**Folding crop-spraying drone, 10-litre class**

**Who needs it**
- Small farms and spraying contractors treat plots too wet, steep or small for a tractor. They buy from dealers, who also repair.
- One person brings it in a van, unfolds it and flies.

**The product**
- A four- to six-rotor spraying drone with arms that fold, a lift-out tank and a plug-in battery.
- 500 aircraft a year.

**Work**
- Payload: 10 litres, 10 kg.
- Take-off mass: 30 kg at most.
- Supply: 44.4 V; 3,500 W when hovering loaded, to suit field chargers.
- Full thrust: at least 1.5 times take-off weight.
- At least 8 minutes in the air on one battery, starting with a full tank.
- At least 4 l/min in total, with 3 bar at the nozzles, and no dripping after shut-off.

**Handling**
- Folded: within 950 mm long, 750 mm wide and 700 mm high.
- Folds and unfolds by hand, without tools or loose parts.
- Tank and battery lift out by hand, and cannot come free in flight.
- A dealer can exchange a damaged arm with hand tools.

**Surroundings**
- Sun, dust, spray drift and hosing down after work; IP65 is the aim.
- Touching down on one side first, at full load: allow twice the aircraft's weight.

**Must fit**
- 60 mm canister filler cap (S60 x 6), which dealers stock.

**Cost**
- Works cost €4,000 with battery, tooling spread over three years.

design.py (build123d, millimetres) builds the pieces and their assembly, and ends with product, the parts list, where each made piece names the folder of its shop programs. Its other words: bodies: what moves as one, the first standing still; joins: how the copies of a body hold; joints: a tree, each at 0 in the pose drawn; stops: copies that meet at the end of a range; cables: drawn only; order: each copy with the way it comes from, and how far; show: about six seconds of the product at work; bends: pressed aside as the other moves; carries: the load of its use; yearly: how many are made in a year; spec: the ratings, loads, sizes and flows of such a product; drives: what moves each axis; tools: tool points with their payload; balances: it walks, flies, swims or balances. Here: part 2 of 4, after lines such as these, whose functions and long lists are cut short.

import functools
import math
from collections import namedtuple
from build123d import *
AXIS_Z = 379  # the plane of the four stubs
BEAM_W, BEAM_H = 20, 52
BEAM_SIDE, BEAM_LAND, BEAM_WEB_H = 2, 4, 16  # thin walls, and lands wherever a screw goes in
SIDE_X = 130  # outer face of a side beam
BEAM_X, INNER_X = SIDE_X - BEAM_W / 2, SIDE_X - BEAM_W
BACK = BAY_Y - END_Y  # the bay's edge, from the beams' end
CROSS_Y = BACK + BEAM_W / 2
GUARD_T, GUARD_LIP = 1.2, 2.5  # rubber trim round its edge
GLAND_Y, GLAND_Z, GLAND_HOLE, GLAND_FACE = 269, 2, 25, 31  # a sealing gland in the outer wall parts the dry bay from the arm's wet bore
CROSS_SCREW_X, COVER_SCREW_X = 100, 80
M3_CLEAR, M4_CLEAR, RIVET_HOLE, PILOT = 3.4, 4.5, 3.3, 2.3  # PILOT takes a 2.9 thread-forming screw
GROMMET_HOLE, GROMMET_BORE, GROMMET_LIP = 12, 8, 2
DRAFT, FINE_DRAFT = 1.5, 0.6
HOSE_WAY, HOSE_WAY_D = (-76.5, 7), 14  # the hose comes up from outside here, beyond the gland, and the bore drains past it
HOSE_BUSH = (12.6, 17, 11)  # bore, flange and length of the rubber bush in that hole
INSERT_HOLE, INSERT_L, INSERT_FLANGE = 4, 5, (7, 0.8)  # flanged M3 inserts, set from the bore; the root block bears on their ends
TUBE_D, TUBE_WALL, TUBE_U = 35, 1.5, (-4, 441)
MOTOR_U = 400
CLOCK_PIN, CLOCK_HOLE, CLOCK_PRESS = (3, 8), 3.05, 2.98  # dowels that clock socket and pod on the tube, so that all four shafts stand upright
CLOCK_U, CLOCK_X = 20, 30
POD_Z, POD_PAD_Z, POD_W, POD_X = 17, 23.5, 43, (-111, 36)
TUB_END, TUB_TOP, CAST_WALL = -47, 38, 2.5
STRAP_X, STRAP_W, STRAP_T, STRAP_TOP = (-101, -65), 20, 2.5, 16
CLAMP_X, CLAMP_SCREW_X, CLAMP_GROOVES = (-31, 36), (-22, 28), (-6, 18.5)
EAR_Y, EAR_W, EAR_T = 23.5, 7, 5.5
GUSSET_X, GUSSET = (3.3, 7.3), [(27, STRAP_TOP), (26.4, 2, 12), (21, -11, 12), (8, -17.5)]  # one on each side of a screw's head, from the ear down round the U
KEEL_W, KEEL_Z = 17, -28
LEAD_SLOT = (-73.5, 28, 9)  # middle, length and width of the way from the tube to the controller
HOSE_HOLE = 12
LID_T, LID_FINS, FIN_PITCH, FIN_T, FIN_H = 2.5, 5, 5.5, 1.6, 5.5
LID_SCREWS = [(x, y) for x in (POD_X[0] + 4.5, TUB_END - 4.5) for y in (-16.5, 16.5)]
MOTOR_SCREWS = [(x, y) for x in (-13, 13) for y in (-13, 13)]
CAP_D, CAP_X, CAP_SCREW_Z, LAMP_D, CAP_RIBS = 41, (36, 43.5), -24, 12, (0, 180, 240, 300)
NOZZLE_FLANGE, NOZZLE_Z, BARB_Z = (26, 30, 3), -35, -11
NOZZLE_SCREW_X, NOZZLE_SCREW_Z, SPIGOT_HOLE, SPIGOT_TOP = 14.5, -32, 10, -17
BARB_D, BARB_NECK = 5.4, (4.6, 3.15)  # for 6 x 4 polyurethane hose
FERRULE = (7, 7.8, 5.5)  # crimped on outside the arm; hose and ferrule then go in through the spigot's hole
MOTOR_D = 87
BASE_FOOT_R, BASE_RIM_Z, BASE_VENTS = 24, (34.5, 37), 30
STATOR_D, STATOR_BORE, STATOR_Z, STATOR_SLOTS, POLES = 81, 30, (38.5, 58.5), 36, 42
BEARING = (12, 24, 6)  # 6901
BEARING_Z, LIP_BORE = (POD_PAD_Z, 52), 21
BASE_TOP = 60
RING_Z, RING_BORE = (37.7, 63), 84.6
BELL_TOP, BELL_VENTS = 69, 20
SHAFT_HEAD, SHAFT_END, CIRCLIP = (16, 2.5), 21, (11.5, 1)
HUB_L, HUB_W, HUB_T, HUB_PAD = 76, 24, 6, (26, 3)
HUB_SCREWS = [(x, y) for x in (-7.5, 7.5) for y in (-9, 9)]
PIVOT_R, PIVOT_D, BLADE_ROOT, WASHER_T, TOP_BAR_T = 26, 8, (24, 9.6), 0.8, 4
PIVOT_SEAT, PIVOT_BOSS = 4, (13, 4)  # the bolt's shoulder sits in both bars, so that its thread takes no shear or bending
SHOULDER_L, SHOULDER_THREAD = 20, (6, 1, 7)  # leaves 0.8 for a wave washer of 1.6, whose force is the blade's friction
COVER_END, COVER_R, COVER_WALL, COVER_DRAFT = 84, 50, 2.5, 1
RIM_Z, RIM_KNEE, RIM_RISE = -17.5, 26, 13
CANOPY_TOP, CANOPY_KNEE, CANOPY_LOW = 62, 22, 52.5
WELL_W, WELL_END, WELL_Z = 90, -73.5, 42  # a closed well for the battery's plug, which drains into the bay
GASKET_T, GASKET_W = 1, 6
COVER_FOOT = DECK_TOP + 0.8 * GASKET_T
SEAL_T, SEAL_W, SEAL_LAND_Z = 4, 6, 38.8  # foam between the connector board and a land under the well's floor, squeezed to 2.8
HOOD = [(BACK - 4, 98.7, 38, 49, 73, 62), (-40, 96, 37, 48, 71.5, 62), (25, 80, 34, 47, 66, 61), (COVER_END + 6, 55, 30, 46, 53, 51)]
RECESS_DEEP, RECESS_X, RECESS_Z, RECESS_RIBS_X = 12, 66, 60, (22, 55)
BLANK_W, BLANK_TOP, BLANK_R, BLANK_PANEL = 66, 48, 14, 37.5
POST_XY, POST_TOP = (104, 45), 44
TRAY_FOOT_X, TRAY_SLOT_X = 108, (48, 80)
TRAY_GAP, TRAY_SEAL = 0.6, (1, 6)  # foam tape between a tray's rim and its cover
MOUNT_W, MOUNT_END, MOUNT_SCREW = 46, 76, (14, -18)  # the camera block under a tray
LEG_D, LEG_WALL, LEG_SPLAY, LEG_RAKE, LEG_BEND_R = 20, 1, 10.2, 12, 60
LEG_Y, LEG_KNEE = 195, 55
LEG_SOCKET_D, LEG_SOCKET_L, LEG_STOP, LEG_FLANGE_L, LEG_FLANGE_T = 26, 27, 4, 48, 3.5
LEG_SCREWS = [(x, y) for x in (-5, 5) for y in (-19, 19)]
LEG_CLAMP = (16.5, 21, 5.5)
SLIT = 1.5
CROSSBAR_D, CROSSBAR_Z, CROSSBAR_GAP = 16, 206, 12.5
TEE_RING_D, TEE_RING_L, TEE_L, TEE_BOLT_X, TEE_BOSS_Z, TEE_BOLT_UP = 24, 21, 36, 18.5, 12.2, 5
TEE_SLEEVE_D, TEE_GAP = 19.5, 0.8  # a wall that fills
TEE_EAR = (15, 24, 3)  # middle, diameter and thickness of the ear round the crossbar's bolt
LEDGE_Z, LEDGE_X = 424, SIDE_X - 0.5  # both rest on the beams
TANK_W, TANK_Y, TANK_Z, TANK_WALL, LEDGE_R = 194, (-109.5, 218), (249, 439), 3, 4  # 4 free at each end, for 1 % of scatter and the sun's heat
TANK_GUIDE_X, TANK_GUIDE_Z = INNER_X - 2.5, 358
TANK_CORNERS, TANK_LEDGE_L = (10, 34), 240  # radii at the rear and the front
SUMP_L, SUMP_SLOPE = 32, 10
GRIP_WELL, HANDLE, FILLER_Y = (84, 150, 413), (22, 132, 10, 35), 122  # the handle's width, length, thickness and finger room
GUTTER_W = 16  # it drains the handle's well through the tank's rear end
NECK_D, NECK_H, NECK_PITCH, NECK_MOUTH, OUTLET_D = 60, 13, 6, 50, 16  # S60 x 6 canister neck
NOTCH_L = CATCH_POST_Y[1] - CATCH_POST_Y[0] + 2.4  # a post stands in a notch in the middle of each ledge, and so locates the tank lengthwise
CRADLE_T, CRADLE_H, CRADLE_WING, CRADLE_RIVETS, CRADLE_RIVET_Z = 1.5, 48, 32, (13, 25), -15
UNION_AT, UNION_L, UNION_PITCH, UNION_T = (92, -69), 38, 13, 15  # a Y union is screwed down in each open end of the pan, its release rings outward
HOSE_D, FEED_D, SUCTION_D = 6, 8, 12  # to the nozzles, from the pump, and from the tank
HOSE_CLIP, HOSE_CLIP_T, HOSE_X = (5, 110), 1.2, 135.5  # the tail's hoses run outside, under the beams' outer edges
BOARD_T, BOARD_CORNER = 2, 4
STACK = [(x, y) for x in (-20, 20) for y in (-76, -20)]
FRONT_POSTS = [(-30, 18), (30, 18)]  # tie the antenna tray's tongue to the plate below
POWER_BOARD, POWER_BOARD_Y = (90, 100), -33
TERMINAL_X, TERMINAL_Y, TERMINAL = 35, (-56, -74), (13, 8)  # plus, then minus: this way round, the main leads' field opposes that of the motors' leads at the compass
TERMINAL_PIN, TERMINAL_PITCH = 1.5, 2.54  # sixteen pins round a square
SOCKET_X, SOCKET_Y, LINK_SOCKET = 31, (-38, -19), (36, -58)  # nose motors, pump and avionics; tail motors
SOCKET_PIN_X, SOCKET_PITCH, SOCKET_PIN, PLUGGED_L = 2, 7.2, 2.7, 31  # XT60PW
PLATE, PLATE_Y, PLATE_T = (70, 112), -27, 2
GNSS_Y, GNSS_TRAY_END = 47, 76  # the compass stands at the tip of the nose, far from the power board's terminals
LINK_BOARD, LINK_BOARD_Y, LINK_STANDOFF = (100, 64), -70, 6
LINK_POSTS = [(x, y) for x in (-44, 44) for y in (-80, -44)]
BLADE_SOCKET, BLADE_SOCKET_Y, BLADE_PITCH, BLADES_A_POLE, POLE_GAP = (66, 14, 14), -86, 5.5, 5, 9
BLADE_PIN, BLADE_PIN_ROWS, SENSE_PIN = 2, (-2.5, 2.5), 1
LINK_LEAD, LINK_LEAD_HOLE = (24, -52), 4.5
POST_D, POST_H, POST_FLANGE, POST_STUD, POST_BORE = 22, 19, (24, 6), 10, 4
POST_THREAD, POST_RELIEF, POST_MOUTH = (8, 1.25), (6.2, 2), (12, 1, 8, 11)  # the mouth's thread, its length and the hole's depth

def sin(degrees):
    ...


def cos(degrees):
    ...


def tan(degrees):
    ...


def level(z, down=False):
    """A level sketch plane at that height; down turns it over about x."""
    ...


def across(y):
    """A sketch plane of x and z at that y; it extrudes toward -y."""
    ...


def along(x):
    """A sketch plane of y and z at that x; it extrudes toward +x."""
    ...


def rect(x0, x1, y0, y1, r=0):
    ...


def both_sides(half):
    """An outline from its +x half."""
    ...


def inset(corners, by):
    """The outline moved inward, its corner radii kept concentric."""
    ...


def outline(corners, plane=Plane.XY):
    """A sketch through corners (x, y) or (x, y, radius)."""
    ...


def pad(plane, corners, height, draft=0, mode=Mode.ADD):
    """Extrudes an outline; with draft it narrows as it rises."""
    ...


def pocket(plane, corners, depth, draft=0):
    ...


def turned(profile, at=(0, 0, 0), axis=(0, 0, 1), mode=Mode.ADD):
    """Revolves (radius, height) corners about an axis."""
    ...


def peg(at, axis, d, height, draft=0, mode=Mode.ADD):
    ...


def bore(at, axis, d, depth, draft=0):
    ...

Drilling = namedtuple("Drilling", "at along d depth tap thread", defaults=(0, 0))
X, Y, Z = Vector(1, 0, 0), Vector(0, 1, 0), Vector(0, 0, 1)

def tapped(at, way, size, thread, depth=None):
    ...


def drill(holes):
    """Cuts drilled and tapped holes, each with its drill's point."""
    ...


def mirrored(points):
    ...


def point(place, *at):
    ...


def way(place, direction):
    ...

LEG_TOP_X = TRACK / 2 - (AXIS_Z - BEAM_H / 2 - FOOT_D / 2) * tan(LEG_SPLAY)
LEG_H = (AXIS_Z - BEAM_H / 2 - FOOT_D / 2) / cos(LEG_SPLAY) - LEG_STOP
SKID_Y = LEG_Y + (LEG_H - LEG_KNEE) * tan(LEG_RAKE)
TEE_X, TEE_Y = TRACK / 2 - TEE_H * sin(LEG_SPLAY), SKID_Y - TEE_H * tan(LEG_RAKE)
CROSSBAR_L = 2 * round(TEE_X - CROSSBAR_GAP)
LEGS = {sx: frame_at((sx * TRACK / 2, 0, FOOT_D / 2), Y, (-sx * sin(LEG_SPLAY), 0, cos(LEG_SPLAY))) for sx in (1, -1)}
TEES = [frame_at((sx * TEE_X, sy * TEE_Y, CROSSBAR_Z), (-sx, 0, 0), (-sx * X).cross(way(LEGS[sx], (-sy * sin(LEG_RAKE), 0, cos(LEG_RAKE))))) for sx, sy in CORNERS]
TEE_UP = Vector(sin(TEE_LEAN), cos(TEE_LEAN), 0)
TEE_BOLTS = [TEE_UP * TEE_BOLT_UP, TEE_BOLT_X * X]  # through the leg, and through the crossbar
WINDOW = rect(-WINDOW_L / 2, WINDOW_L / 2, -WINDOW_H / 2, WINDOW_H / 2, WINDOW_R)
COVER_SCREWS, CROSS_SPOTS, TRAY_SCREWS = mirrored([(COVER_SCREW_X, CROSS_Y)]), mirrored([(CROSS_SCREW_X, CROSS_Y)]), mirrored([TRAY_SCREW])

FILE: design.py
def u_section(r, top):
    """A U of that radius whose legs open a little, for draft."""
    heel = r * (1 - sin(DRAFT)) / cos(DRAFT)
    return both_sides([(heel, -r, r), (heel + (top + r) * tan(DRAFT), top)])


def u_clamp(x0, x1, screws):
    """The features that a strap and the main clamp share: a U round the tube, and gusseted ears that stop 1 short of the pod."""
    outer, (near, far), reach = TUBE_D / 2 + STRAP_T, GUSSET_X, EAR_Y + EAR_W / 2
    pad(along(x0 - 1), u_section(outer, STRAP_TOP), x1 - x0 + 2)
    for x in screws:
        web = pad(along(x - far - 1), both_sides(GUSSET), 2 * far + 2, mode=Mode.PRIVATE)
        add(web & pad(level(STRAP_TOP, down=True), rect(x - far, x + far, -reach - 2, reach + 2), 40, 2, Mode.PRIVATE))
        room = pad(level(STRAP_TOP - EAR_T, down=True), rect(x - near, x + near, -reach - 1, reach + 1), 40, -2, Mode.PRIVATE)  # for the screw's head and its key
        add(room - pad(along(x - far), u_section(outer, STRAP_TOP), 2 * far, mode=Mode.PRIVATE), mode=Mode.SUBTRACT)
        for s in (1, -1):
            bore((x, s * EAR_Y, STRAP_TOP), -Z, M3_CLEAR + 0.2, EAR_T, DRAFT)
    pad(level(STRAP_TOP, down=True), rect(x0, x1, -35, 35), 50, 1, Mode.INTERSECT)


def make_pod_strap():
    with BuildPart() as strap:
        u_clamp(-STRAP_W / 2, STRAP_W / 2, [0])
        pocket(along(-STRAP_W), u_section(TUBE_D / 2, STRAP_TOP + 1), 2 * STRAP_W)
    return strap.part


KEEL_END = CLAMP_X[1] - 1
NOZZLE_SCREWS = mirrored([(NOZZLE_SCREW_X, 0)])
CLAMP_HOLES = [Drilling((0, 0, KEEL_Z), tuple(Z), SPIGOT_HOLE, 4), *(tapped((x, y, KEEL_Z), Z, 3, 7.5, 11) for x, y in NOZZLE_SCREWS), tapped((KEEL_END, 0, CAP_SCREW_Z), -X, 3, 6.5)]


def make_pod_clamp(drilled=True):
    """The long clamp under the motor, with the keel that takes the nozzle mount."""
    (x0, x1), outer, keel = CLAMP_X, TUBE_D / 2 + STRAP_T, KEEL_W / 2
    with BuildPart() as clamp:
        u_clamp(x0, x1, CLAMP_SCREW_X)
        for x in CLAMP_GROOVES:
            band = pad(level(STRAP_TOP, down=True), rect(x - 0.8, x + 0.8, -30, 30), 40, -FINE_DRAFT, Mode.PRIVATE)
            add(band - pad(along(x - 3), u_section(outer - 1, STRAP_TOP + 1), 6, mode=Mode.PRIVATE), mode=Mode.SUBTRACT)
        pad(level(-15, down=True), rect(x0 + 1.5, KEEL_END + 0.3, -keel - 0.3, keel + 0.3, 1.5), -15 - KEEL_Z, DRAFT)
        pocket(along(x0 - 1), u_section(TUBE_D / 2, STRAP_TOP + 1), x1 - x0 + 2)
        rib_in, rib_out = NOZZLE_SCREW_X - 2.8, NOZZLE_SCREW_X + 2.8
        for a, b in ((x0 + 4.5, -rib_out), (-rib_in, rib_in), (rib_out, KEEL_END - 4.5)):
            pocket(level(-14, down=True), rect(a, b, 2.5 - keel, keel - 2.5, 2), -14 - KEEL_Z - CAST_WALL + (a > 0) * 0.7, 3)
        if drilled:
            drill(CLAMP_HOLES)
    return clamp.part


LID_HALF = POD_W / 2 - 0.5
LID_L = TUB_END - POD_X[0] - 1
LID_SECTION = [(-LID_HALF, 0), (LID_HALF, 0), (LID_HALF, LID_T),
               *(p for y in (FIN_PITCH * (LID_FINS // 2 - k) for k in range(LID_FINS))
                 for p in ((y + FIN_T / 2, LID_T, 0.5), (y + FIN_T / 2, LID_T + FIN_H, 0.7), (y - FIN_T / 2, LID_T + FIN_H, 0.7), (y - FIN_T / 2, LID_T, 0.5))), (-LID_HALF, LID_T)]
LID_MID = (POD_X[0] + TUB_END) / 2
LID_HOLES = [Drilling((x - LID_MID, y, LID_T), tuple(-Z), M3_CLEAR, LID_T + 1) for x, y in LID_SCREWS]


def make_controller_lid():
    with BuildPart() as lid:
        pad(along(-LID_L / 2), LID_SECTION, LID_L)
        drill(LID_HOLES)
    return lid.part


def make_lamp_cap():
    (skirt, face), tube_end = CAP_X, TUBE_U[1] - MOTOR_U
    with BuildPart() as cap:
        turned([(0, skirt), (CAP_D / 2, skirt), (CAP_D / 2 - 0.2, face, 1.5), (17.6, face), (17.4, face + 0.8), (16, face + 0.8), (15.8, face), (10.7, face), (10.5, face + 1.5), (0, face + 1.5)], axis=X)
        for angle in CAP_RIBS:  # short ribs between the lamp's boss and the bead
            pad(Plane((face, 0, 0), (0, cos(angle), sin(angle)), X), rect(10, 16.6, -0.9, 0.9), 0.7, 5)
        pad(along(skirt), [(-KEEL_W / 2, KEEL_Z - 0.5, 2), (KEEL_W / 2, KEEL_Z - 0.5, 2), (KEEL_W / 2, -16), (-KEEL_W / 2, -16)], 3, DRAFT)
        for s in (1, -1):  # ribs beside the screw
            pad(along(skirt), rect(s * 4.2, s * 6.4, KEEL_Z + 0.5, -16), face - skirt - 1, DRAFT)
        peg((skirt, 0, CAP_SCREW_Z), -X, 6.5, skirt - KEEL_END - 0.15)
        bore((skirt, 0, 0), X, TUBE_D + 0.3, tube_end - skirt, 1)
        bore((tube_end, 0, 0), X, LAMP_D + 0.1, 5)
        bore((KEEL_END, 0, CAP_SCREW_Z), X, M3_CLEAR, 6)
    return cap.part


# The tip's O-ring seals radially and holds it by friction, so that it is backed off up to half a turn until its fan lies across the track.
NOZZLE_TIP, TIP_RING, TIP_SEAT, TIP_COLLAR = (6, 1, 12.2), (6, 1), (7.6, 3), 1.4  # M6
VALVE_BORE, VALVE_D, VALVE_L = 2.2, 3.5, 6  # the anti-drip valve in the tip's stem
VALVE_Z = NOZZLE_Z + NOZZLE_TIP[2] - VALVE_L
TIP_HOLE = tapped((0, 0, NOZZLE_Z), Z, NOZZLE_TIP[0], NOZZLE_TIP[2] + 1.5, NOZZLE_TIP[2] + 3.2)


def make_nozzle_mount(machined=True):
    """Hose barb, spigot and the waisted four-hole flange for a spray stalk; two screws clock it, and it takes a fan tip with an anti-drip valve."""
    (long, wide, thick), (neck_d, neck_l), (seat_d, seat_h) = NOZZLE_FLANGE, BARB_NECK, TIP_SEAT
    spigot, barb, cored = SPIGOT_HOLE / 2 - 0.15, BARB_D / 2, TIP_HOLE.d / 2 - 0.2
    neck = [(neck_d / 2, SPIGOT_TOP), (neck_d / 2, SPIGOT_TOP + neck_l)] if machined else [(barb + 0.05, SPIGOT_TOP)]
    with BuildPart() as mount:
        pad(level(NOZZLE_Z), both_sides([(long / 2, -wide / 2, 3), (long / 2 - 3, 0, 20), (long / 2, wide / 2, 3)]), thick, DRAFT)
        pad(level(NOZZLE_Z), rect(-NOZZLE_SCREW_X, NOZZLE_SCREW_X, -1.2, 1.2), KEEL_Z - NOZZLE_Z, DRAFT)
        for x, y in NOZZLE_SCREWS:
            peg((x, y, NOZZLE_Z), Z, 9.6, KEEL_Z - NOZZLE_Z, DRAFT)
        turned([(0, NOZZLE_Z), (5.9, NOZZLE_Z), (5.7, KEEL_Z), (spigot, KEEL_Z), (spigot - 0.15, SPIGOT_TOP - 0.8), (spigot - 0.9, SPIGOT_TOP), *neck, (barb, SPIGOT_TOP + neck_l), (1.9, BARB_Z), (0, BARB_Z)])
        turned([(0, NOZZLE_Z), (seat_d / 2 + 0.3, NOZZLE_Z), (seat_d / 2, NOZZLE_Z + 0.6), (seat_d / 2, NOZZLE_Z + seat_h), (cored, NOZZLE_Z + seat_h), (cored - 0.15, NOZZLE_Z + TIP_HOLE.depth), (1.3, SPIGOT_TOP - 0.8),
                (1.2, BARB_Z), (0, BARB_Z)], mode=Mode.SUBTRACT)
        with Locations((0, 0, NOZZLE_Z)), GridLocations(long - 8, wide - 8, 2, 2):
            Cylinder(1.3, 3 * thick, mode=Mode.SUBTRACT)
        for x, y in NOZZLE_SCREWS:
            turned([(0, NOZZLE_Z), (3.1, NOZZLE_Z), (3, NOZZLE_SCREW_Z), (M3_CLEAR / 2 + 0.05, NOZZLE_SCREW_Z), (M3_CLEAR / 2, KEEL_Z), (0, KEEL_Z)], (x, y, 0), mode=Mode.SUBTRACT)
        if machined:
            drill([TIP_HOLE])
    return mount.part


# ---------------------------------------------------------------- motor and hub
STOCK = 0.5  # left on a casting's turned faces
BASE_HOLES = [tapped((x, y, POD_PAD_Z), Z, 4, 10) for x, y in MOTOR_SCREWS]
BELL_HOLES = [tapped((x, y, BELL_TOP), -Z, 3, 7.5) for x, y in HUB_SCREWS]
BEARING_TOP = BEARING_Z[1] + BEARING[2]
BASE_PARTING = MOTOR_D / 2 + STOCK, BASE_RIM_Z[0] + STOCK * (BASE_RIM_Z[0] - POD_PAD_Z) / (MOTOR_D / 2 - BASE_FOOT_R)  # where the cast cone ends
STATOR_SEAT, BELL_SPIGOT = STATOR_BORE - 0.04, RING_BORE - 0.04  # room for the glue


def vents(count, top, window, depth):
    vent = pad(level(top + 1, down=True), window, depth + 1, 2, Mode.PRIVATE)
    return [Rot(0, 0, 360 * k / count) * vent for k in range(count)]


def base_vents():
    return vents(BASE_VENTS, BASE_RIM_Z[1], rect(31, MOTOR_D / 2 - 2.8, -2.3, 2.3, 1), 12)


def bell_vents():
    """They run out over the shoulder as notches; with the two holes that the hub's bosses drop into."""
    holes = [peg((0, s * PIVOT_R, BELL_TOP + 1), -Z, PIVOT_BOSS[0] + 0.9, 6, 2, Mode.PRIVATE) for s in (1, -1)]
    return vents(BELL_VENTS, BELL_TOP, rect(35.5, 40.2, -4.6, 4.6, 1.2), 8) + vents(BELL_VENTS, BELL_TOP, rect(38, 45, -4.3, 4.3), 4.5) + holes


def make_motor_base(cast=False):
    """A vented cone round the tube that holds the bearings inside and the stator outside."""
    rim, foot, (low, high) = MOTOR_D / 2, POD_PAD_Z, BASE_RIM_Z
    seat, bearing, lip = STATOR_SEAT / 2, BEARING[1] / 2, LIP_BORE / 2
    if cast:
        tube = [(seat + STOCK + 0.4, STATOR_Z[0] + STOCK), (seat + STOCK, BASE_TOP), (lip - STOCK - 0.1, BASE_TOP), (lip - STOCK, BEARING_TOP - STOCK),
                (bearing - STOCK - 0.6, BEARING_TOP - STOCK), (bearing - STOCK + 0.1, foot)]
    else:
        tube = [(seat, STATOR_Z[0]), (seat, BASE_TOP - 0.5), (seat - 0.5, BASE_TOP), (lip, BASE_TOP), (lip, BEARING_TOP), (bearing, BEARING_TOP), (bearing, foot + 0.3), (bearing + 0.3, foot)]
    with BuildPart() as base:
        turned([(BASE_FOOT_R, foot), *([BASE_PARTING, (rim + STOCK - 0.1, high)] if cast else [(rim, low), (rim, high)]), (rim - 2.2, high), (rim - 2.3, high - 0.4), (BASE_FOOT_R - 1, foot + 3), (seat + 2.3, foot + 3), (seat + 2, tube[0][1]), *tube])
        for x, y in MOTOR_SCREWS:
            peg((x, y, foot), Z, 8, 8.5, 2)
        add(base_vents(), mode=Mode.SUBTRACT)
        if not cast:
            drill(BASE_HOLES)
    return base.part


def make_motor_bell(cast=False):
    """The vented cap that joins shaft, magnet ring and hub; with shaft and ring on, it is balanced to G6.3 with putty under the rim."""
    rim, spigot, shaft, stock = MOTOR_D / 2, BELL_SPIGOT / 2, BEARING[0] / 2, STOCK * cast
    seat = RING_Z[1]
    with BuildPart() as bell:
        turned([(shaft - stock, BEARING_TOP - stock), (7.5, BEARING_TOP - stock), (7.8, BASE_TOP + 1), (9.5, seat), (16, seat), (18, BELL_TOP - 3), (36, BELL_TOP - 3), (40.4, seat),
                (40.5, seat - 2.5), (spigot + stock, seat - 2.5), (spigot + stock, seat - stock), (rim, seat - stock), (rim - 0.1, seat + 0.5),
                (rim - 1, BELL_TOP - 1), (rim - 2 - stock, BELL_TOP + stock), (shaft - 1.7 * stock, BELL_TOP + stock)])
        add(bell_vents(), mode=Mode.SUBTRACT)
        if not cast:
            drill(BELL_HOLES)
    return bell.part


SHAFT_FIT, SHAFT_PRESS = BEARING[0] + 0.005, BEARING[0] + 0.03
GROOVE_Z = (POD_PAD_Z - CIRCLIP[1] - 0.1, POD_PAD_Z)


def make_motor_shaft():
    """Pressed into the bell under its head; the circlip below takes the thrust"""
    r, press, groove = SHAFT_FIT / 2, SHAFT_PRESS / 2, CIRCLIP[0] / 2
    head, top = SHAFT_HEAD[0] / 2, BELL_TOP + SHAFT_HEAD[1]
    with BuildPart() as shaft:
        turned([(0, SHAFT_END), (r - 0.4, SHAFT_END), (r, SHAFT_END + 0.4), (r, GROOVE_Z[0]), (groove, GROOVE_Z[0]), (groove, GROOVE_Z[1]), (r, GROOVE_Z[1]),
                (r, BEARING_TOP), (press, BEARING_TOP + 0.5), (press, BELL_TOP), (head, BELL_TOP), (head, top - 0.3), (head - 0.3, top), (0, top)])
    return shaft.part


SPACER_L = BEARING_Z[1] - BEARING_Z[0] - BEARING[2]
OUTER_SPACER, INNER_SPACER = (LIP_BORE, BEARING[1] - 0.1), (BEARING[0] + 0.1, 15.5)


def spacer(inside, outside):
    with BuildPart() as tube:
        turned([(inside / 2, 0), (outside / 2, 0), (outside / 2, SPACER_L - 0.3), (outside / 2 - 0.3, SPACER_L), (inside / 2, SPACER_L)])
    return tube.part


def make_bearing_spacer():
    """Lies between the outer rings"""
    return spacer(*OUTER_SPACER)


def make_shaft_spacer():
    """Lies between the inner rings: with the lower one on an anvil, the shaft is pressed in without loading the balls"""
    return spacer(*INNER_SPACER)


HUB_PILOT = SHAFT_HEAD[0] + 0.05


def make_hub_bar():
    with BuildPart() as hub:
        with BuildSketch():
            SlotOverall(HUB_L, HUB_W, rotation=90)
        extrude(amount=HUB_T)
        with BuildSketch(level(HUB_T)):
            Rectangle(HUB_W, HUB_PAD[0])
        extrude(amount=HUB_PAD[1])
        bore((0, 0, 0), Z, HUB_PILOT, HUB_T + HUB_PAD[1])  # centres on the shaft's head
        for s in (1, -1):
            peg((0, s * PIVOT_R, 0), -Z, *PIVOT_BOSS)
            bore((0, s * PIVOT_R, HUB_T), -Z, PIVOT_D, PIVOT_SEAT)
            drill([tapped((0, s * PIVOT_R, HUB_T), -Z, SHOULDER_THREAD[0], HUB_T + PIVOT_BOSS[1] + 1)])
        drill([Drilling((x, y, HUB_T + HUB_PAD[1]), -Z, M3_CLEAR, 9) for x, y in HUB_SCREWS])
    return hub.part


TOP_BAR_HOLES = [Drilling((0, s * PIVOT_R, TOP_BAR_T), tuple(-Z), PIVOT_D, TOP_BAR_T + 2) for s in (1, -1)]


def make_hub_top_bar():
    with BuildPart() as bar:
        with BuildSketch():
            SlotOverall(HUB_L, HUB_W, rotation=90)
        extrude(amount=TOP_BAR_T)
        drill(TOP_BAR_HOLES)
    return bar.part


# ---------------------------------------------------------------- covers
def cover_plan(by):
    return inset(both_sides([(SIDE_X, BACK, 4), (SIDE_X, COVER_END, COVER_R)]), by)


def rim_line(lift=0):
    """The covers' lower edge, in y and z, ahead of the beams."""
    return [(RIM_KNEE, RIM_Z + lift), (COVER_END + 20, RIM_Z + lift + RIM_RISE * (COVER_END + 20 - RIM_KNEE) / (COVER_END - RIM_KNEE))]


UNDER_COVER = [(BACK - 60, COVER_FOOT), (0.5, COVER_FOOT), (1.5, RIM_Z), *rim_line(), (COVER_END + 20, -70), (BACK - 60, -70)]
BLANK_FACE = Plane((0, COVER_END, RIM_Z), -X, (0, cos(COVER_DRAFT), sin(COVER_DRAFT)))  # on the cover's end wall
BLANK_FOOT = RIM_RISE


def blank_outline(grow, foot):
    top = BLANK_TOP - RIM_Z
    return both_sides([(BLANK_W / 2 + grow + (top - foot) * tan(1), foot), (BLANK_W / 2 + grow, top + grow, BLANK_R + grow)])


def canopy_roof(by):
    drop = (CANOPY_TOP - CANOPY_LOW) / (COVER_END - CANOPY_KNEE)
    side = [(BACK - 5, -30), (COVER_END + 5, -30), (COVER_END + 5, CANOPY_LOW - 5 * drop - by), (CANOPY_KNEE, CANOPY_TOP - by, 100 - by), (BACK - 5, CANOPY_TOP - by)]
    return pad(along(-140), side, 280, mode=Mode.PRIVATE)


def hood_section(crown, crown_x, foot_x, foot_z, edge):
    return both_sides([(145, -30), (145, edge - 1.5), (92, edge + 1, 60), (foot_x, foot_z, 6), (crown_x, crown, 20)])


@functools.cache
def hood_roof(by):
    return loft([outline(inset(hood_section(*station), by), across(y)) for y, *station in HOOD], mode=Mode.PRIVATE)


def cover_body(roof, by):
    """The outside of a cover, or with by the room in it."""
    with BuildPart() as body:
        pad(level(RIM_Z - 1), cover_plan(by - tan(COVER_DRAFT)), 120, COVER_DRAFT)
        add(roof(by), mode=Mode.INTERSECT)
        if not by and roof is canopy_roof:
            fillet([e for e in body.edges() if e.bounding_box().min.Z > CANOPY_LOW - 2], 2)
        for x, y in COVER_SCREWS:  # scallops down to the screws
            pocket(level(COVER_FOOT + COVER_WALL - by - bool(by)), rect(x - 4.5 - by, x + 4.5 + by, BACK - 12, y + 4.5 + by, 4.4 + by), 70, -COVER_DRAFT)
    return body.part


def cover(roof, shut=()):
    """The features that the tail canopy and the nose hood share."""
    room = cover_body(roof, COVER_WALL)
    for solid in shut:
        room -= solid
    for x, y in mirrored([POST_XY]):
        room -= peg((x, y, POST_TOP), Z, 6.2, 30, -1, Mode.PRIVATE) - peg((x, y, POST_TOP), Z, PILOT + 0.1, 11, FINE_DRAFT, Mode.PRIVATE)
    add(cover_body(roof, 0) - room)
    pocket(along(-140), UNDER_COVER, 280)
    pocket(BLANK_FACE.offset(-5), blank_outline(0.2, 0), 8)
    for x, y in COVER_SCREWS:
        bore((x, y, COVER_FOOT), Z, M3_CLEAR, COVER_WALL)


def round_socket(by):
    long, wide, _ = BLADE_SOCKET
    return rect(-long / 2 - by, long / 2 + by, BLADE_SOCKET_Y - wide / 2 - by, BLADE_SOCKET_Y + wide / 2 + by, 1 + by)


def canopy_well(by=0):
    """The well for the battery's plug, or with by its outside."""
    return pad(level(WELL_Z - by), rect(-WELL_W / 2 - by, WELL_W / 2 + by, BACK - 10, WELL_END + by, 5 + by), 30, -DRAFT, Mode.PRIVATE)


def well_opening():
    return pad(level(SEAL_LAND_Z), round_socket(0.5), WELL_Z + 1 - SEAL_LAND_Z, -DRAFT, Mode.PRIVATE)


def make_tail_canopy():
    with BuildPart() as canopy:
        cover(canopy_roof, [canopy_well(COVER_WALL), pad(level(SEAL_LAND_Z), round_socket(SEAL_W), COVER_WALL, -DRAFT, Mode.PRIVATE)])
        add([canopy_well(), well_opening()], mode=Mode.SUBTRACT)
    return canopy.part


GASKET_IN = BACK + GASKET_W
GASKET_OUTLINE = both_sides([(SIDE_X, BACK, 4), (SIDE_X, 0, 1), (SIDE_X - GASKET_W, 0, 1), (SIDE_X - GASKET_W, GASKET_IN, 1), (COVER_SCREW_X + 7, GASKET_IN, 1), (COVER_SCREW_X + 7, CROSS_Y + 7, 4),
                             (COVER_SCREW_X - 7, CROSS_Y + 7, 4), (COVER_SCREW_X - 7, GASKET_IN, 1)])


def make_cover_gasket():
    """Sticks on a top deck, under the cover's rim"""
    with BuildPart() as gasket:
        pad(Plane.XY, GASKET_OUTLINE, GASKET_T)
        for x, y in COVER_SCREWS:
            bore((x, y, 0), Z, M3_CLEAR, GASKET_T)
    return gasket.part


def make_socket_seal():
    """Closed-cell foam round the battery's socket"""
    with BuildPart() as seal:
        pad(Plane.XY, round_socket(SEAL_W), SEAL_T)
        pocket(Plane.XY, round_socket(0), SEAL_T)
    return seal.part


def hood_recess():
    """The hollow under the hood's lip, less its four ribs."""
    arch, sill = (pad(across(BACK + RECESS_DEEP), corners, RECESS_DEEP + 3, -DRAFT, Mode.PRIVATE) for corners in (inset(hood_section(*HOOD[0][1:]), COVER_WALL), rect(-RECESS_X, RECESS_X, RECESS_Z, 110)))
    hollow = arch & sill
    return hollow - [pad(across(BACK + RECESS_DEEP + 1), rect(x - 1.1, x + 1.1, RECESS_Z - 5, 110), RECESS_DEEP - 3, 1, Mode.PRIVATE) for x, _ in mirrored([(x, 0) for x in RECESS_RIBS_X])]


def make_nose_hood():
    with BuildPart() as hood:
        cover(hood_roof, [pad(level(RECESS_Z - COVER_WALL - 0.3), rect(-RECESS_X - 3, RECESS_X + 3, BACK - 5, BACK + RECESS_DEEP + COVER_WALL - 0.3), 50, -COVER_DRAFT, Mode.PRIVATE)])
        add(hood_recess(), mode=Mode.SUBTRACT)
    return hood.part


def make_end_blank():
    """The black panel in a cover's end, where a radar or camera may go; its flange is bonded behind the wall."""
    with BuildPart() as blank:
        pad(level(-COVER_WALL), blank_outline(0, BLANK_FOOT), COVER_WALL + 0.6, DRAFT)
        pad(level(-COVER_WALL - 1.2), blank_outline(1.8, BLANK_FOOT + 9), 1.2)
        pocket(level(-COVER_WALL - 1.2), blank_outline(-2.5, BLANK_FOOT + 11.5), 1.2)
        pocket(level(0.2), rect(-23, 23, BLANK_FOOT + 2, BLANK_PANEL - RIM_Z, 3), 1)
    return blank.part


TRAY_EDGE, TRAY_TOE, TRAY_FLOOR = 1.5, -13, -BEAM_H / 2
TRAY_PLAN = [(x, max(y, TRAY_EDGE), r if y > 0 else 1) for x, y, r in cover_plan(COVER_WALL + TRAY_GAP)]
TRAY_KEEL = rect(-MOUNT_W / 2, MOUNT_W / 2, TRAY_EDGE + 3.5, MOUNT_END, 3)
MOUNT_HOLES = [Drilling((s * MOUNT_SCREW[0], MOUNT_END, MOUNT_SCREW[1]), tuple(-Y), PILOT + 0.05, 13) for s in (1, -1)]


def over_rim(lift, top=60):
    return pad(along(-140), [(-20, RIM_Z + lift), *rim_line(lift), (COVER_END + 20, top), (-20, top)], 280, mode=Mode.PRIVATE)


def tray_slots():
    """Two blind slots under a tray's floor."""
    return [pad(level(TRAY_FLOOR), rect(s * TRAY_SLOT_X[0], s * TRAY_SLOT_X[1], -2, TRAY_EDGE + 4), RIM_Z - TRAY_FLOOR, DRAFT, Mode.PRIVATE) for s in (1, -1)]

def make_end_tray(drilled=True):
    """The sloping floor of a cover, with a foot on the bottom deck, posts up to the cover and a block for a camera."""
    w, plan = COVER_WALL, TRAY_PLAN
    with BuildPart() as tray:
        pad(level(RIM_Z), plan, 30, COVER_DRAFT)
        add(over_rim(0), mode=Mode.INTERSECT)
        add(over_rim(8), mode=Mode.SUBTRACT)
        add(pad(level(RIM_Z), inset(plan, 2.6), 30, -FINE_DRAFT, Mode.PRIVATE) & over_rim(w), mode=Mode.SUBTRACT)
        add(pad(level(TRAY_FLOOR + 1), TRAY_KEEL, 30, -1, Mode.PRIVATE) - over_rim(1))
        pocket(level(TRAY_FLOOR + 1 + w), inset(TRAY_KEEL, w), 30, -1)
        for x, z in mirrored([MOUNT_SCREW]):  # bosses for the camera's screws
            pad(level(TRAY_FLOOR + w), rect(x - 3, x + 3, MOUNT_END - 11, MOUNT_END - 1), z + 3 - TRAY_FLOOR - w, 1)
        pocket(across(MOUNT_END + 2), rect(-6, 6, TRAY_FLOOR, MOUNT_SCREW[1] + 1), 6 + w)  # drain and camera lead
        pad(level(TRAY_FLOOR), rect(-TRAY_FOOT_X, TRAY_FOOT_X, TRAY_TOE, TRAY_EDGE + 0.5), w, DRAFT)
        sill = SIDE_X - w - TRAY_GAP - 1.2  # this wall shuts the bay from the deck up to the floor, and butts on the beams' ends
        pad(along(-sill), [(0.1, TRAY_FLOOR), (TRAY_EDGE + 1.3, TRAY_FLOOR), (TRAY_EDGE + 1.6, RIM_Z + 1), (0.4, RIM_Z + 1)], 2 * sill)
        for s in (1, -1):
            pad(level(TRAY_FLOOR), rect(s * (TRAY_SLOT_X[0] - w), s * (TRAY_SLOT_X[1] + w), -2 - w, TRAY_EDGE + 1), RIM_Z + w - 0.3 - TRAY_FLOOR, DRAFT)
        add(tray_slots(), mode=Mode.SUBTRACT)
        for x, y in TRAY_SCREWS:
            peg((x, y, TRAY_FLOOR), Z, 6.8, 11.5, 1)
            bore((x, y, TRAY_FLOOR + 11.5), -Z, PILOT + 0.25, 11.5, FINE_DRAFT)
        for x, y in mirrored([POST_XY]):
            add(peg((x, y, RIM_Z), Z, 13, POST_TOP - RIM_Z, 0.8, Mode.PRIVATE) & over_rim(1))
            bore((x, y, RIM_Z), Z, 8.4, POST_TOP - w - RIM_Z, 0.8)
            bore((x, y, POST_TOP), -Z, M3_CLEAR, w + 1)
        if drilled:
            drill(MOUNT_HOLES)
    return tray.part


def make_tray_seal():
    """Foam tape round a tray's rim, which the cover squeezes by two fifths"""
    thick, wide = TRAY_SEAL
    with BuildPart() as seal:
        pad(level(RIM_Z), inset(TRAY_PLAN, -thick), 30, COVER_DRAFT)
        pocket(level(RIM_Z), TRAY_PLAN, 30, COVER_DRAFT)
        pocket(across(TRAY_EDGE + 1.5), rect(-SIDE_X, SIDE_X, RIM_Z, RIM_Z + 30), 5)
        add(over_rim(1), mode=Mode.INTERSECT)
        add(over_rim(1 + wide), mode=Mode.SUBTRACT)
    return seal.part


# ---------------------------------------------------------------- landing gear
LEG_PATH = [(-LEG_Y, LEG_H), (-LEG_Y, LEG_H - LEG_KNEE), (-SKID_Y, 0), (SKID_Y, 0), (LEG_Y, LEG_H - LEG_KNEE), (LEG_Y, LEG_H)]
SKID_FLAT = SKID_Y - LEG_BEND_R * tan((90 + LEG_RAKE) / 2)


def leg_holes():
    """For the bolts that locate the tees."""
    spots = [LEGS[1].inverse() * tee * Pos(TEE_BOLTS[0]) for tee in TEES[::2]]
    return [Drilling(tuple(point(s, 0, 0, LEG_D / 2)), tuple(way(s, -Z)), 3.2, LEG_D + 1) for s in spots]


def make_landing_tube():
    """Two legs and a skid from one tube."""
    with BuildPart() as tube:
        with BuildLine(Plane.XZ) as path:
            FilletPolyline(*LEG_PATH, radius=LEG_BEND_R)
        with BuildSketch(level(LEG_H)):
            with Locations((-LEG_Y, 0)):
                Circle(LEG_D / 2)
                Circle(LEG_D / 2 - LEG_WALL, mode=Mode.SUBTRACT)
        sweep(path=path.wire())
        drill(leg_holes())
    return tube.part


CROSSBAR_HOLES = [Drilling((s * (TEE_X - TEE_BOLT_X), 0, CROSSBAR_D / 2), tuple(-Z), 3.2, CROSSBAR_D + 1) for s in (1, -1)]


def make_crossbar():
    with BuildPart() as bar:
        with BuildSketch(Plane.YZ):
            Circle(CROSSBAR_D / 2)
            Circle(CROSSBAR_D / 2 - LEG_WALL, mode=Mode.SUBTRACT)
        extrude(amount=CROSSBAR_L / 2, both=True)
        drill(CROSSBAR_HOLES)
    return bar.part


LEG_MOUNT = Plane((0, 0, 0), (cos(LEG_SPLAY), 0, -sin(LEG_SPLAY)), (sin(LEG_SPLAY), 0, cos(LEG_SPLAY)))  # the beam's underside
LEG_SOCKET_PARTING = [(-40, 40 * tan(LEG_SPLAY)), (14, -14 * tan(LEG_SPLAY)), (21, 21), (50, 21), (50, -30), (-40, -30)]  # it slopes the ears clear of the bay
LEG_SOCKET_SCREWS = [(LEG_TOP_X - BEAM_X - x, y) for x, y in LEG_SCREWS]
LEG_SOCKET_HOLES = [*(Drilling(tuple(LEG_MOUNT.from_local_coords(s)), tuple(LEG_MOUNT.z_dir), M3_CLEAR, LEG_FLANGE_T + 0.5) for s in LEG_SOCKET_SCREWS),
                    Drilling((0, 0, LEG_SOCKET_L), tuple(-Z), LEG_D, LEG_SOCKET_L - LEG_STOP),
                    Drilling((LEG_CLAMP[0], LEG_CLAMP[2], LEG_CLAMP[1]), tuple(-Y), M4_CLEAR, 2 * LEG_CLAMP[2] + 1)]


def make_leg_socket(drilled=True):
    """A slit socket along z, on a flange that lies under the beam."""
    bolt_x, bolt_z, ear = LEG_CLAMP
    with BuildPart() as socket:
        pad(level(-5), rect(-13.5, 8, -LEG_FLANGE_L / 2, LEG_FLANGE_L / 2, 3), 15, DRAFT)
        pad(LEG_MOUNT, rect(-30, 30, -30, 30), LEG_FLANGE_T, mode=Mode.INTERSECT)
        peg((0, 0, -5), Z, LEG_SOCKET_D + 0.4, LEG_SOCKET_L + 5, 1)
        pad(level(-5), rect(5, bolt_x + 4.4, -ear - 0.27, ear + 0.27, 1), LEG_SOCKET_L + 5, FINE_DRAFT)
        pocket(across(40), LEG_SOCKET_PARTING, 80)
        turned([(0, -5), (7, -5), (7.2, LEG_STOP), (LEG_D / 2 - 0.5, LEG_STOP), (LEG_D / 2 - 0.1, LEG_SOCKET_L - 0.7), (LEG_D / 2 + 0.6, LEG_SOCKET_L), (0, LEG_SOCKET_L)], mode=Mode.SUBTRACT)
        pocket(level(-5), rect(5, bolt_x + 8, 0.1 - SLIT / 2, SLIT / 2 - 0.1), LEG_SOCKET_L + 5, -FINE_DRAFT)
        if drilled:
            drill(LEG_SOCKET_HOLES)
    return socket.part


def make_right_tee_half():
    """Two halves close on leg and crossbar, with a bolt through each tube."""
    start = TEE_UP * (-TEE_RING_L / 2)
    with BuildPart() as half:
        peg(start, TEE_UP, TEE_RING_D, TEE_RING_L)
        peg((0, 0, 0), X, TEE_SLEEVE_D, TEE_L)
        peg(TEE_EAR[0] * X, Z, *TEE_EAR[1:], 2)
        for at in TEE_BOLTS:
            peg(at, Z, 8.4, TEE_BOSS_Z, 2)
        bore(start * 2, TEE_UP, LEG_D, 2 * TEE_RING_L)
        bore((0, 0, 0), X, CROSSBAR_D, TEE_L)
        split(bisect_by=level(TEE_GAP / 2))
        for at in TEE_BOLTS:
            bore(at, Z, M3_CLEAR, TEE_BOSS_Z)
    return half.part


def make_left_tee_half():
    with BuildPart() as half:
        add(mirror(make_right_tee_half(), Plane.XY, mode=Mode.PRIVATE))
    return half.part


def make_antenna_post():
    """Screws into the root block with an M8 stud; the antenna screws into its M12 x 1 mouth."""
    (flange_d, flange_h), (relief_d, relief_w), (mouth, pitch, threaded, deep) = POST_FLANGE, POST_RELIEF, POST_MOUTH
    r, stud, lead, core = POST_D / 2, POST_THREAD[0] / 2, POST_BORE / 2, (mouth - pitch) / 2
    with BuildPart() as post:
        turned([(lead, -POST_STUD), (stud - 0.7, -POST_STUD), (stud, 0.7 - POST_STUD), (stud, -relief_w), (relief_d / 2, -relief_w), (relief_d / 2, 0), (flange_d / 2, 0),
                (flange_d / 2, flange_h - 1), (r, flange_h), (r, POST_H - 0.4), (r - 0.4, POST_H),
                (mouth / 2, POST_H), (mouth / 2, POST_H - threaded), (core, POST_H - threaded), (core, POST_H - deep), (lead, POST_H - deep - (core - lead) * tan(20))])
    return post.part


# ---------------------------------------------------------------- tank
TANK_L = TANK_Y[1] - TANK_Y[0]
TANK_HOLES = [Drilling((0, 0, TANK_Z[0]), tuple(Z), OUTLET_D, TANK_WALL + 2), Drilling((0, FILLER_Y, TANK_Z[1]), tuple(-Z), NECK_MOUTH, TANK_WALL + 2)]
TANK_PARTING = GRIP_WELL[2] - 2


def sump_z(y):
    return TANK_Z[0] + (abs(y) - SUMP_L / 2) * tan(SUMP_SLOPE)


def tank_body(by):
    """The outside of the tank, or with by the room in it."""
    def tier(plan, to, draft, rounding):
        part = pad(level(TANK_PARTING, down=to < TANK_PARTING), inset([(x, y if to > TANK_PARTING else -y, r) for x, y, r in plan], by), abs(to - TANK_PARTING) - by, draft, Mode.PRIVATE)
        return part.fillet(rounding - by, part.faces().sort_by(Axis.Z)[0 if to < TANK_PARTING else -1].edges())

    end, (rear, front), (wide, long, floor) = TANK_L / 2, TANK_CORNERS, GRIP_WELL
    guide = both_sides([(TANK_GUIDE_X, -end, rear), (TANK_GUIDE_X, end, front)])
    ledges = [rect(-LEDGE_X, LEDGE_X, s * NOTCH_L / 2, s * TANK_LEDGE_L / 2, 8) for s in (1, -1)]
    belly = pad(level(TANK_PARTING, down=True), inset(rect(-TANK_W / 2, TANK_W / 2, 6 - end, end - 6, 20), by), TANK_PARTING - TANK_Z[0] + 5, 1, Mode.PRIVATE)
    belly &= pad(along(-TANK_W), inset(both_sides([(SUMP_L / 2, TANK_Z[0], 20), (TANK_L, sump_z(TANK_L)), (TANK_L, TANK_Z[1])]), by), 2 * TANK_W, mode=Mode.PRIVATE)
    belly = belly.fillet(10 - by, [edge for edge in belly.edges() if edge.bounding_box().max.Z < TANK_GUIDE_Z and not (abs(edge.center().X) < 1 and abs(edge.center().Y) < SUMP_L)])
    drained = both_sides([(GUTTER_W / 2, -end - 20, 7), (GUTTER_W / 2, -long / 2, 12), (wide / 2, -long / 2, 12), (wide / 2, long / 2, 12)])
    well = pad(level(floor - by), inset(drained, -by), 40, -3, Mode.PRIVATE)
    with BuildPart() as body:
        add([tier(guide, TANK_Z[1], 2, 6), tier(guide, TANK_GUIDE_Z, 1, LEDGE_R), belly])
        add(well.fillet(5 + by, well.faces().sort_by(Axis.Z)[0].edges()), mode=Mode.SUBTRACT)
        fillet(body.edges(Select.NEW), 5 - by)
        step = next(face for face in body.faces().filter_by(Plane.XY) if face.inner_wires())
        fillet(step.inner_wires()[0].edges(), 1.5 + by)
        sides = pad(level(0), rect(-wide, wide, -TANK_L, TANK_L), TANK_Z[1], mode=Mode.PRIVATE)
        add([tier(ledge, to, 1, LEDGE_R) - sides for ledge in ledges for to in (LEDGE_Z, AXIS_Z + BEAM_H / 2)])
        fillet([edge for edge in body.edges(Select.NEW) if abs(edge.center().X) < TANK_GUIDE_X - by + 0.1 and abs(edge.center().Y) < TANK_LEDGE_L / 2 + 1], 1 + by)
    return body.part


def make_tank(drilled=True):
    """Ten litres. Its ledges rest on the beams, either side of the catches' posts, its floor falls to the outlet from both ends, and the handle stands in a drained well in its top."""
    with BuildPart() as tank:
        add(tank_body(0))
        add(tank_body(TANK_WALL), mode=Mode.SUBTRACT)
        if drilled:
            drill(TANK_HOLES)
    return tank.part


# ---------------------------------------------------------------- boards and plates
def socket_pins(*sockets):
    return mirrored([(x + SOCKET_PIN_X, y + s * SOCKET_PITCH / 2) for x, y in sockets for s in (1, -1)])


TERMINAL_GRID = [(i * TERMINAL_PITCH, j * TERMINAL_PITCH) for i in range(-2, 3) for j in range(-2, 3) if 2 in (abs(i), abs(j))]
TERMINAL_PINS = [(TERMINAL_X + i, y + j) for y in TERMINAL_Y for i, j in TERMINAL_GRID]
BLADES_X = [s * (POLE_GAP / 2 + BLADE_PITCH * k) for k in range(BLADES_A_POLE) for s in (1, -1)]
BLADE_PINS = [(x, BLADE_SOCKET_Y + y) for x in BLADES_X for y in BLADE_PIN_ROWS]


def plate(size, middle, thick, *holes):
    with BuildPart() as sheet:
        with BuildSketch():
            RectangleRounded(*size, BOARD_CORNER)
            for spots, d in holes:
                with Locations(*((x, y - middle) for x, y in spots)):
                    Circle(d / 2, mode=Mode.SUBTRACT)
        extrude(amount=thick)
    return sheet.part


def make_power_board():
    return plate(POWER_BOARD, POWER_BOARD_Y, BOARD_T, (STACK, 3.2), (socket_pins(*((SOCKET_X, y) for y in SOCKET_Y)), SOCKET_PIN), (TERMINAL_PINS, TERMINAL_PIN))


def make_connector_board():
    return plate(LINK_BOARD, LINK_BOARD_Y, BOARD_T, (LINK_POSTS, 3.2), (BLADE_PINS, BLADE_PIN), ([(0, BLADE_SOCKET_Y)], SENSE_PIN), (mirrored([LINK_LEAD]), LINK_LEAD_HOLE), (socket_pins(LINK_SOCKET), SOCKET_PIN))


def make_electronics_plate():
    return plate(PLATE, PLATE_Y, PLATE_T, (STACK + FRONT_POSTS, M3_CLEAR))


def make_antenna_tray():
    """The upper plate, with a round tongue for the satellite antenna."""
    half = PLATE[0] / 2
    with BuildPart() as tray:
        with BuildSketch():
            add(outline(both_sides([(half, PLATE_Y - PLATE[1] / 2, BOARD_CORNER), (half, GNSS_TRAY_END, half - 1)])))
            with Locations(*STACK, *FRONT_POSTS):
                Circle(M3_CLEAR / 2, mode=Mode.SUBTRACT)
        extrude(amount=PLATE_T)
    return tray.part


# ---------------------------------------------------------------- bought parts
def hexagon(flats, z, height, mode=Mode.ADD):
    r = flats / 2 / cos(30)
    return pad(level(z), [(r * cos(a), r * sin(a)) for a in range(0, 360, 60)], height, mode=mode)


def shank(d, length):
    return [(0, -length), (0.39 * d, -length), (d / 2, 0.11 * d - length), (d / 2, 0)]


def make_cap_screw(d, length):
    """ISO 4762"""
    head, key = {3: (5.5, 2.5), 4: (7, 3), 6: (10, 5)}[d]
    with BuildPart() as screw:
        turned([*shank(d, length), (head / 2, 0), (head / 2, 0.9 * d), (0.45 * head, d), (0, d)])
        hexagon(key, 0.45 * d, d, Mode.SUBTRACT)
    return screw.part


def make_button_screw(d, length):
    """ISO 7380"""
    head, high, key = {4: (7.6, 2.2, 2.5), 6: (10.5, 3.3, 4)}[d]
    with BuildPart() as screw:
        turned([*shank(d, length), (head / 2, 0), (head / 2, 0.15 * high), (0.4 * head, 0.6 * high), (0.65 * key, high), (0, high)])
        hexagon(key, 0.4 * high, high, Mode.SUBTRACT)
    return screw.part


def make_tapping_screw(length):
    """2.9 pan head, thread-forming"""
    with BuildPart() as screw:
        turned([(0, -length), (0.3, -length), (1.45, 2.3 - length), (1.45, 0), (2.75, 0), (2.75, 1.4), (1.8, 2.4), (0, 2.4)])
        with Locations((0, 0, 2.4)):
            Box(3, 0.7, 2.4, mode=Mode.SUBTRACT)
            Box(0.7, 3, 2.4, mode=Mode.SUBTRACT)
    return screw.part


def make_lock_nut(d):
    """ISO 10511"""
    flats, body, high = {3: (5.5, 2.4, 4), 4: (7, 3.2, 5), 6: (10, 5.2, 7)}[d]
    with BuildPart() as nut:
        hexagon(flats, 0, body)
        turned([(0, body), (0.47 * flats, body), (0.4 * flats, high), (0, high)])
        bore((0, 0, 0), Z, d, high)
    return nut.part


def make_standoff(length, stud=True):
    with BuildPart() as standoff:
        hexagon(5.5, 0, length)
        bore((0, 0, length), -Z, 3, min(7, length - 1))
        peg((0, 0, 0), -Z if stud else Z, 3, 6 if stud else 7, mode=Mode.ADD if stud else Mode.SUBTRACT)
    return standoff.part


def make_ring(inner, outer, high):
    """A washer, a seal or a bearing's ring."""
    with BuildPart() as ring:
        turned(rect(inner / 2, outer / 2, 0, high))
    return ring.part


def make_insert():
    with BuildPart() as insert:
        r, (flange, thick) = INSERT_HOLE / 2, INSERT_FLANGE
        turned([(1.5, 0), (r, 0), (r, -INSERT_L), (flange / 2, -INSERT_L), (flange / 2, -INSERT_L - thick), (1.5, -INSERT_L - thick)])
    return insert.part


def make_dowel(d, length):
    """ISO 2338"""
    with BuildPart() as dowel:
        turned([(0, 0), (0.4 * d, 0), (d / 2, 0.1 * d), (d / 2, length - 0.1 * d), (0.4 * d, length), (0, length)])
    return dowel.part


def make_o_ring(inner, cord):
    with BuildPart() as ring:
        Torus((inner + cord) / 2, cord / 2)
    return ring.part


BLIND_RIVET_D = 3.2  # body diameter
BLIND_RIVET_GRIP = CRADLE_T + BEAM_SIDE  # stack that it is set in
BLIND_RIVET_HEAD = 6.7  # head diameter
BLIND_RIVET_RIM = 0.45  # thickness of the head's rim, over the sheet
BLIND_RIVET_CROWN = 1.3  # height of the head over the sheet
BLIND_RIVET_SINK = 0.0  # depth of the 120 degree countersink, 0 for a dome head
BLIND_RIVET_BULB = 4.6  # diameter of the set blind end
BLIND_RIVET_MANDREL = 2  # mandrel diameter


def make_blind_rivet_body():
    bore, back = BLIND_RIVET_MANDREL / 2, -BLIND_RIVET_GRIP
    with BuildPart() as body:
        with BuildSketch(Plane.XZ):
            with BuildLine():
                Polyline((BLIND_RIVET_HEAD / 2, BLIND_RIVET_RIM), (BLIND_RIVET_HEAD / 2, 0), (BLIND_RIVET_D / 2, -BLIND_RIVET_SINK), (BLIND_RIVET_D / 2, back))
                Spline((BLIND_RIVET_D / 2, back), (BLIND_RIVET_BULB / 2, back - 0.4 * BLIND_RIVET_D), (0.54 * BLIND_RIVET_D, back - BLIND_RIVET_D), tangents=((1, 0), (-0.2, -1)))  # swollen by the mandrel
                Polyline((0.54 * BLIND_RIVET_D, back - BLIND_RIVET_D), (bore, back - BLIND_RIVET_D), (bore, BLIND_RIVET_CROWN))
                ThreePointArc((bore, BLIND_RIVET_CROWN), (0.32 * BLIND_RIVET_HEAD, BLIND_RIVET_RIM + 0.72 * (BLIND_RIVET_CROWN - BLIND_RIVET_RIM)), (BLIND_RIVET_HEAD / 2, BLIND_RIVET_RIM))
            make_face()
        revolve(axis=Axis.Z)
    return body.part


def make_blind_rivet_mandrel():
    top, tail = 0.3 * BLIND_RIVET_CROWN, -BLIND_RIVET_GRIP - BLIND_RIVET_D
    with BuildPart() as mandrel:
        with Locations((0, 0, (top + tail) / 2)):
            Cylinder(BLIND_RIVET_MANDREL / 2, top - tail)  # broken off inside the head
        with Locations((0, 0, tail - 0.2 * BLIND_RIVET_D)):
            Cylinder(0.46 * BLIND_RIVET_D, 0.4 * BLIND_RIVET_D)
        fillet(mandrel.edges().group_by(Axis.Z)[0], 0.25 * BLIND_RIVET_D)
    return mandrel.part


def make_grommet(hole, way_through):
    with BuildPart() as grommet:
        r, lip, groove = way_through / 2, hole / 2 + GROMMET_LIP, hole / 2
        turned([(r, -4, 0.4), (lip, -4, 0.8), (lip, -2), (groove, -2), (groove, 0), (lip, 0), (lip, 2, 0.8), (r, 2, 0.4)])
    return grommet.part


def make_gland(hole, ways):
    """A split grommet that seals on each of its leads; ways are their places along x, and their diameters."""
    with BuildPart() as gland:
        lip, groove = hole / 2 + GROMMET_LIP, hole / 2
        turned([(0, -4), (lip, -4, 0.8), (lip, -2), (groove, -2), (groove, 0), (lip, 0), (lip, 2, 0.8), (0, 2)])
        for x, d in ways:
            bore((x, 0, -4), Z, d, 6)
    return gland.part


def make_beam_gland(ways):
    return make_gland(GLAND_HOLE, [(z - GLAND_Z, d) for z, d in ways])


def make_hose_bush():
    (inside, flange, long), grip = HOSE_BUSH, HOSE_WAY_D / 2 + 0.1
    with BuildPart() as bush:
        turned([(inside / 2, -1, 0.4), (flange / 2, -1, 0.4), (flange / 2, 0), (grip, 0), (grip, long, 0.3), (inside / 2, long, 0.3)])
    return bush.part


def make_window_guard():
    with BuildPart() as guard:
        pad(along(-GUARD_T), inset(WINDOW, -GUARD_LIP), BEAM_SIDE + 2 * GUARD_T)
        pocket(along(-GUARD_T), inset(WINDOW, GUARD_T), BEAM_SIDE + 2 * GUARD_T)
        add(pad(along(0), inset(WINDOW, -GUARD_LIP - 1), BEAM_SIDE, mode=Mode.PRIVATE) - pad(along(0), WINDOW, BEAM_SIDE, mode=Mode.PRIVATE), mode=Mode.SUBTRACT)
    return guard.part


def make_circlip():
    """DIN 471 12 x 1"""
    inner = CIRCLIP[0] / 2
    with BuildPart() as clip:
        with BuildSketch():
            with Locations((0, 0.35)):
                Circle(inner + 1.45)
            with Locations((0, -0.6 * inner)):
                Rectangle(10, inner + 3.3, align=(Align.CENTER, Align.MAX))
            Circle(inner + 3.3, mode=Mode.INTERSECT)
            Circle(inner, mode=Mode.SUBTRACT)
            Rectangle(3.3, 12, align=(Align.CENTER, Align.MAX), mode=Mode.SUBTRACT)
            with Locations((-3.35, -6.5), (3.35, -6.5)):
                Circle(0.85, mode=Mode.SUBTRACT)
        extrude(amount=CIRCLIP[1])
    return clip.part


def make_arm_tube():
    start, end = (u - MOTOR_U for u in TUBE_U)
    x, long, wide = LEAD_SLOT
    with BuildPart() as tube:
        turned(rect(TUBE_D / 2 - TUBE_WALL, TUBE_D / 2, start, end), axis=X)
        pocket(level(10), rect(x - long / 2, x + long / 2, -wide / 2, wide / 2, 4), 10)
        bore((0, 0, -10), -Z, HOSE_HOLE, 10)
        for x in (CLOCK_U - MOTOR_U, CLOCK_X):
            bore((x, 0, 10), Z, CLOCK_HOLE, 10)
    return tube.part


def make_stator():
    low, high = STATOR_Z
    with BuildPart() as stator:
        with BuildSketch(level(low)):
            Circle(STATOR_D / 2 - 1.5)
            with PolarLocations(STATOR_D / 2 - 1.7, STATOR_SLOTS):
                Rectangle(3.2, 5.2)  # pole shoes
            Circle(STATOR_BORE / 2, mode=Mode.SUBTRACT)
        extrude(amount=high - low)
        with BuildSketch(level(low - 2.5)):
            with PolarLocations(31.5, STATOR_SLOTS):
                Rectangle(13, 4)  # coils
        extrude(amount=high - low + 5)
    return stator.part


def make_magnet_ring():
    with BuildPart() as ring:
        turned(rect(RING_BORE / 2, MOTOR_D / 2, *RING_Z))
        with BuildSketch(level(STATOR_Z[0])):
            with PolarLocations(STATOR_D / 2 + 1.3, POLES):
                Rectangle(2, 4.8)
        extrude(amount=STATOR_Z[1] - STATOR_Z[0])
    return ring.part


ESC_X, ESC_Z = (-102, -56), 24


def make_speed_controller():
    """Potted, and bonded under the finned lid"""
    with BuildPart() as esc:
        pad(level(ESC_Z), rect(*ESC_X, -16.5, 16.5, 3), TUB_TOP - ESC_Z)
    return esc.part


def make_lamp():
    face = CAP_X[1] + 1.5
    with BuildPart() as lamp:
        turned([(0, face - 7), (LAMP_D / 2, face - 7), (LAMP_D / 2, face), (8, face), (8, face + 2), (6.5, face + 2), (6.5, face + 9, 6.4), (0, face + 9)], axis=X)
    return lamp.part


def make_spray_tip():
    """Its fan lies along x."""
    (d, _, high), under = NOZZLE_TIP, NOZZLE_Z - 0.25
    face = under - 2.5
    with BuildPart() as tip:
        hexagon(10, face, under - face)
        peg((0, 0, under), Z, TIP_SEAT[0] - 0.1, NOZZLE_Z + TIP_COLLAR - under)
        peg((0, 0, NOZZLE_Z), Z, d, high)
        turned([(0, 0), (0.6, 0), (0.6, 1), (1.5, 2.5), (1.5, high + 3), (0, high + 3)], (0, 0, face), mode=Mode.SUBTRACT)
        bore((0, 0, VALVE_Z), Z, VALVE_D, VALVE_L)
        pocket(along(-3), [(-0.9, face), (0.9, face), (0, face + 1)], 6)
    return tip.part


def make_hose_ferrule(neck=BARB_NECK[0], size=FERRULE):
    inside, outside, long = size[0] / 2, size[1] / 2, size[2]
    with BuildPart() as ferrule:
        turned([(neck / 2, 0), (outside, 0), (outside, long), (inside, long), (inside, 0.5), (neck / 2, 0.5)])
    return ferrule.part


def push_in_socket(mouth, inward, hose):
    """The body, release ring and bore of a push-in socket."""
    r = hose / 2 + 3.3
    turned([(0, 0), (r - 0.7, 0), (r - 0.7, 1), (r - 1.7, 1), (r - 1.7, 2), (r, 2), (r, 15), (0, 15)], mouth, inward)
    bore(mouth, inward, hose, 13)


def make_hose_union():
    """The feed comes in at -x, and the hoses of a nose arm and a tail arm leave at +x"""
    end = UNION_L / 2
    with BuildPart() as union:
        pad(level(-UNION_T / 2), [(-5, -6, 1), (5, -UNION_PITCH + 1, 1), (5, UNION_PITCH - 1, 1), (-5, 6, 1)], UNION_T)
        push_in_socket((-end, 0, 0), X, FEED_D)
        for s in (1, -1):
            push_in_socket((end, s * UNION_PITCH / 2, 0), -X, HOSE_D)
        bore((0, 0, -UNION_T / 2), Z, M3_CLEAR, UNION_T)
    return union.part


FITTING_THREAD, FITTING_L = (9.728, 0.907, 6), 19  # G1/8


def make_pump_fitting():
    with BuildPart() as fitting:
        peg((0, 0, 0), -Z, FITTING_THREAD[0], FITTING_THREAD[2])
        hexagon(15, 0, 5)
        push_in_socket((0, 0, FITTING_L), -Z, FEED_D)
        bore((0, 0, -FITTING_THREAD[2]), Z, 5.5, FITTING_L)
    return fitting.part


HOSE_CLIP_Z = -BEAM_H / 2 - HOSE_CLIP_T - HOSE_D / 2
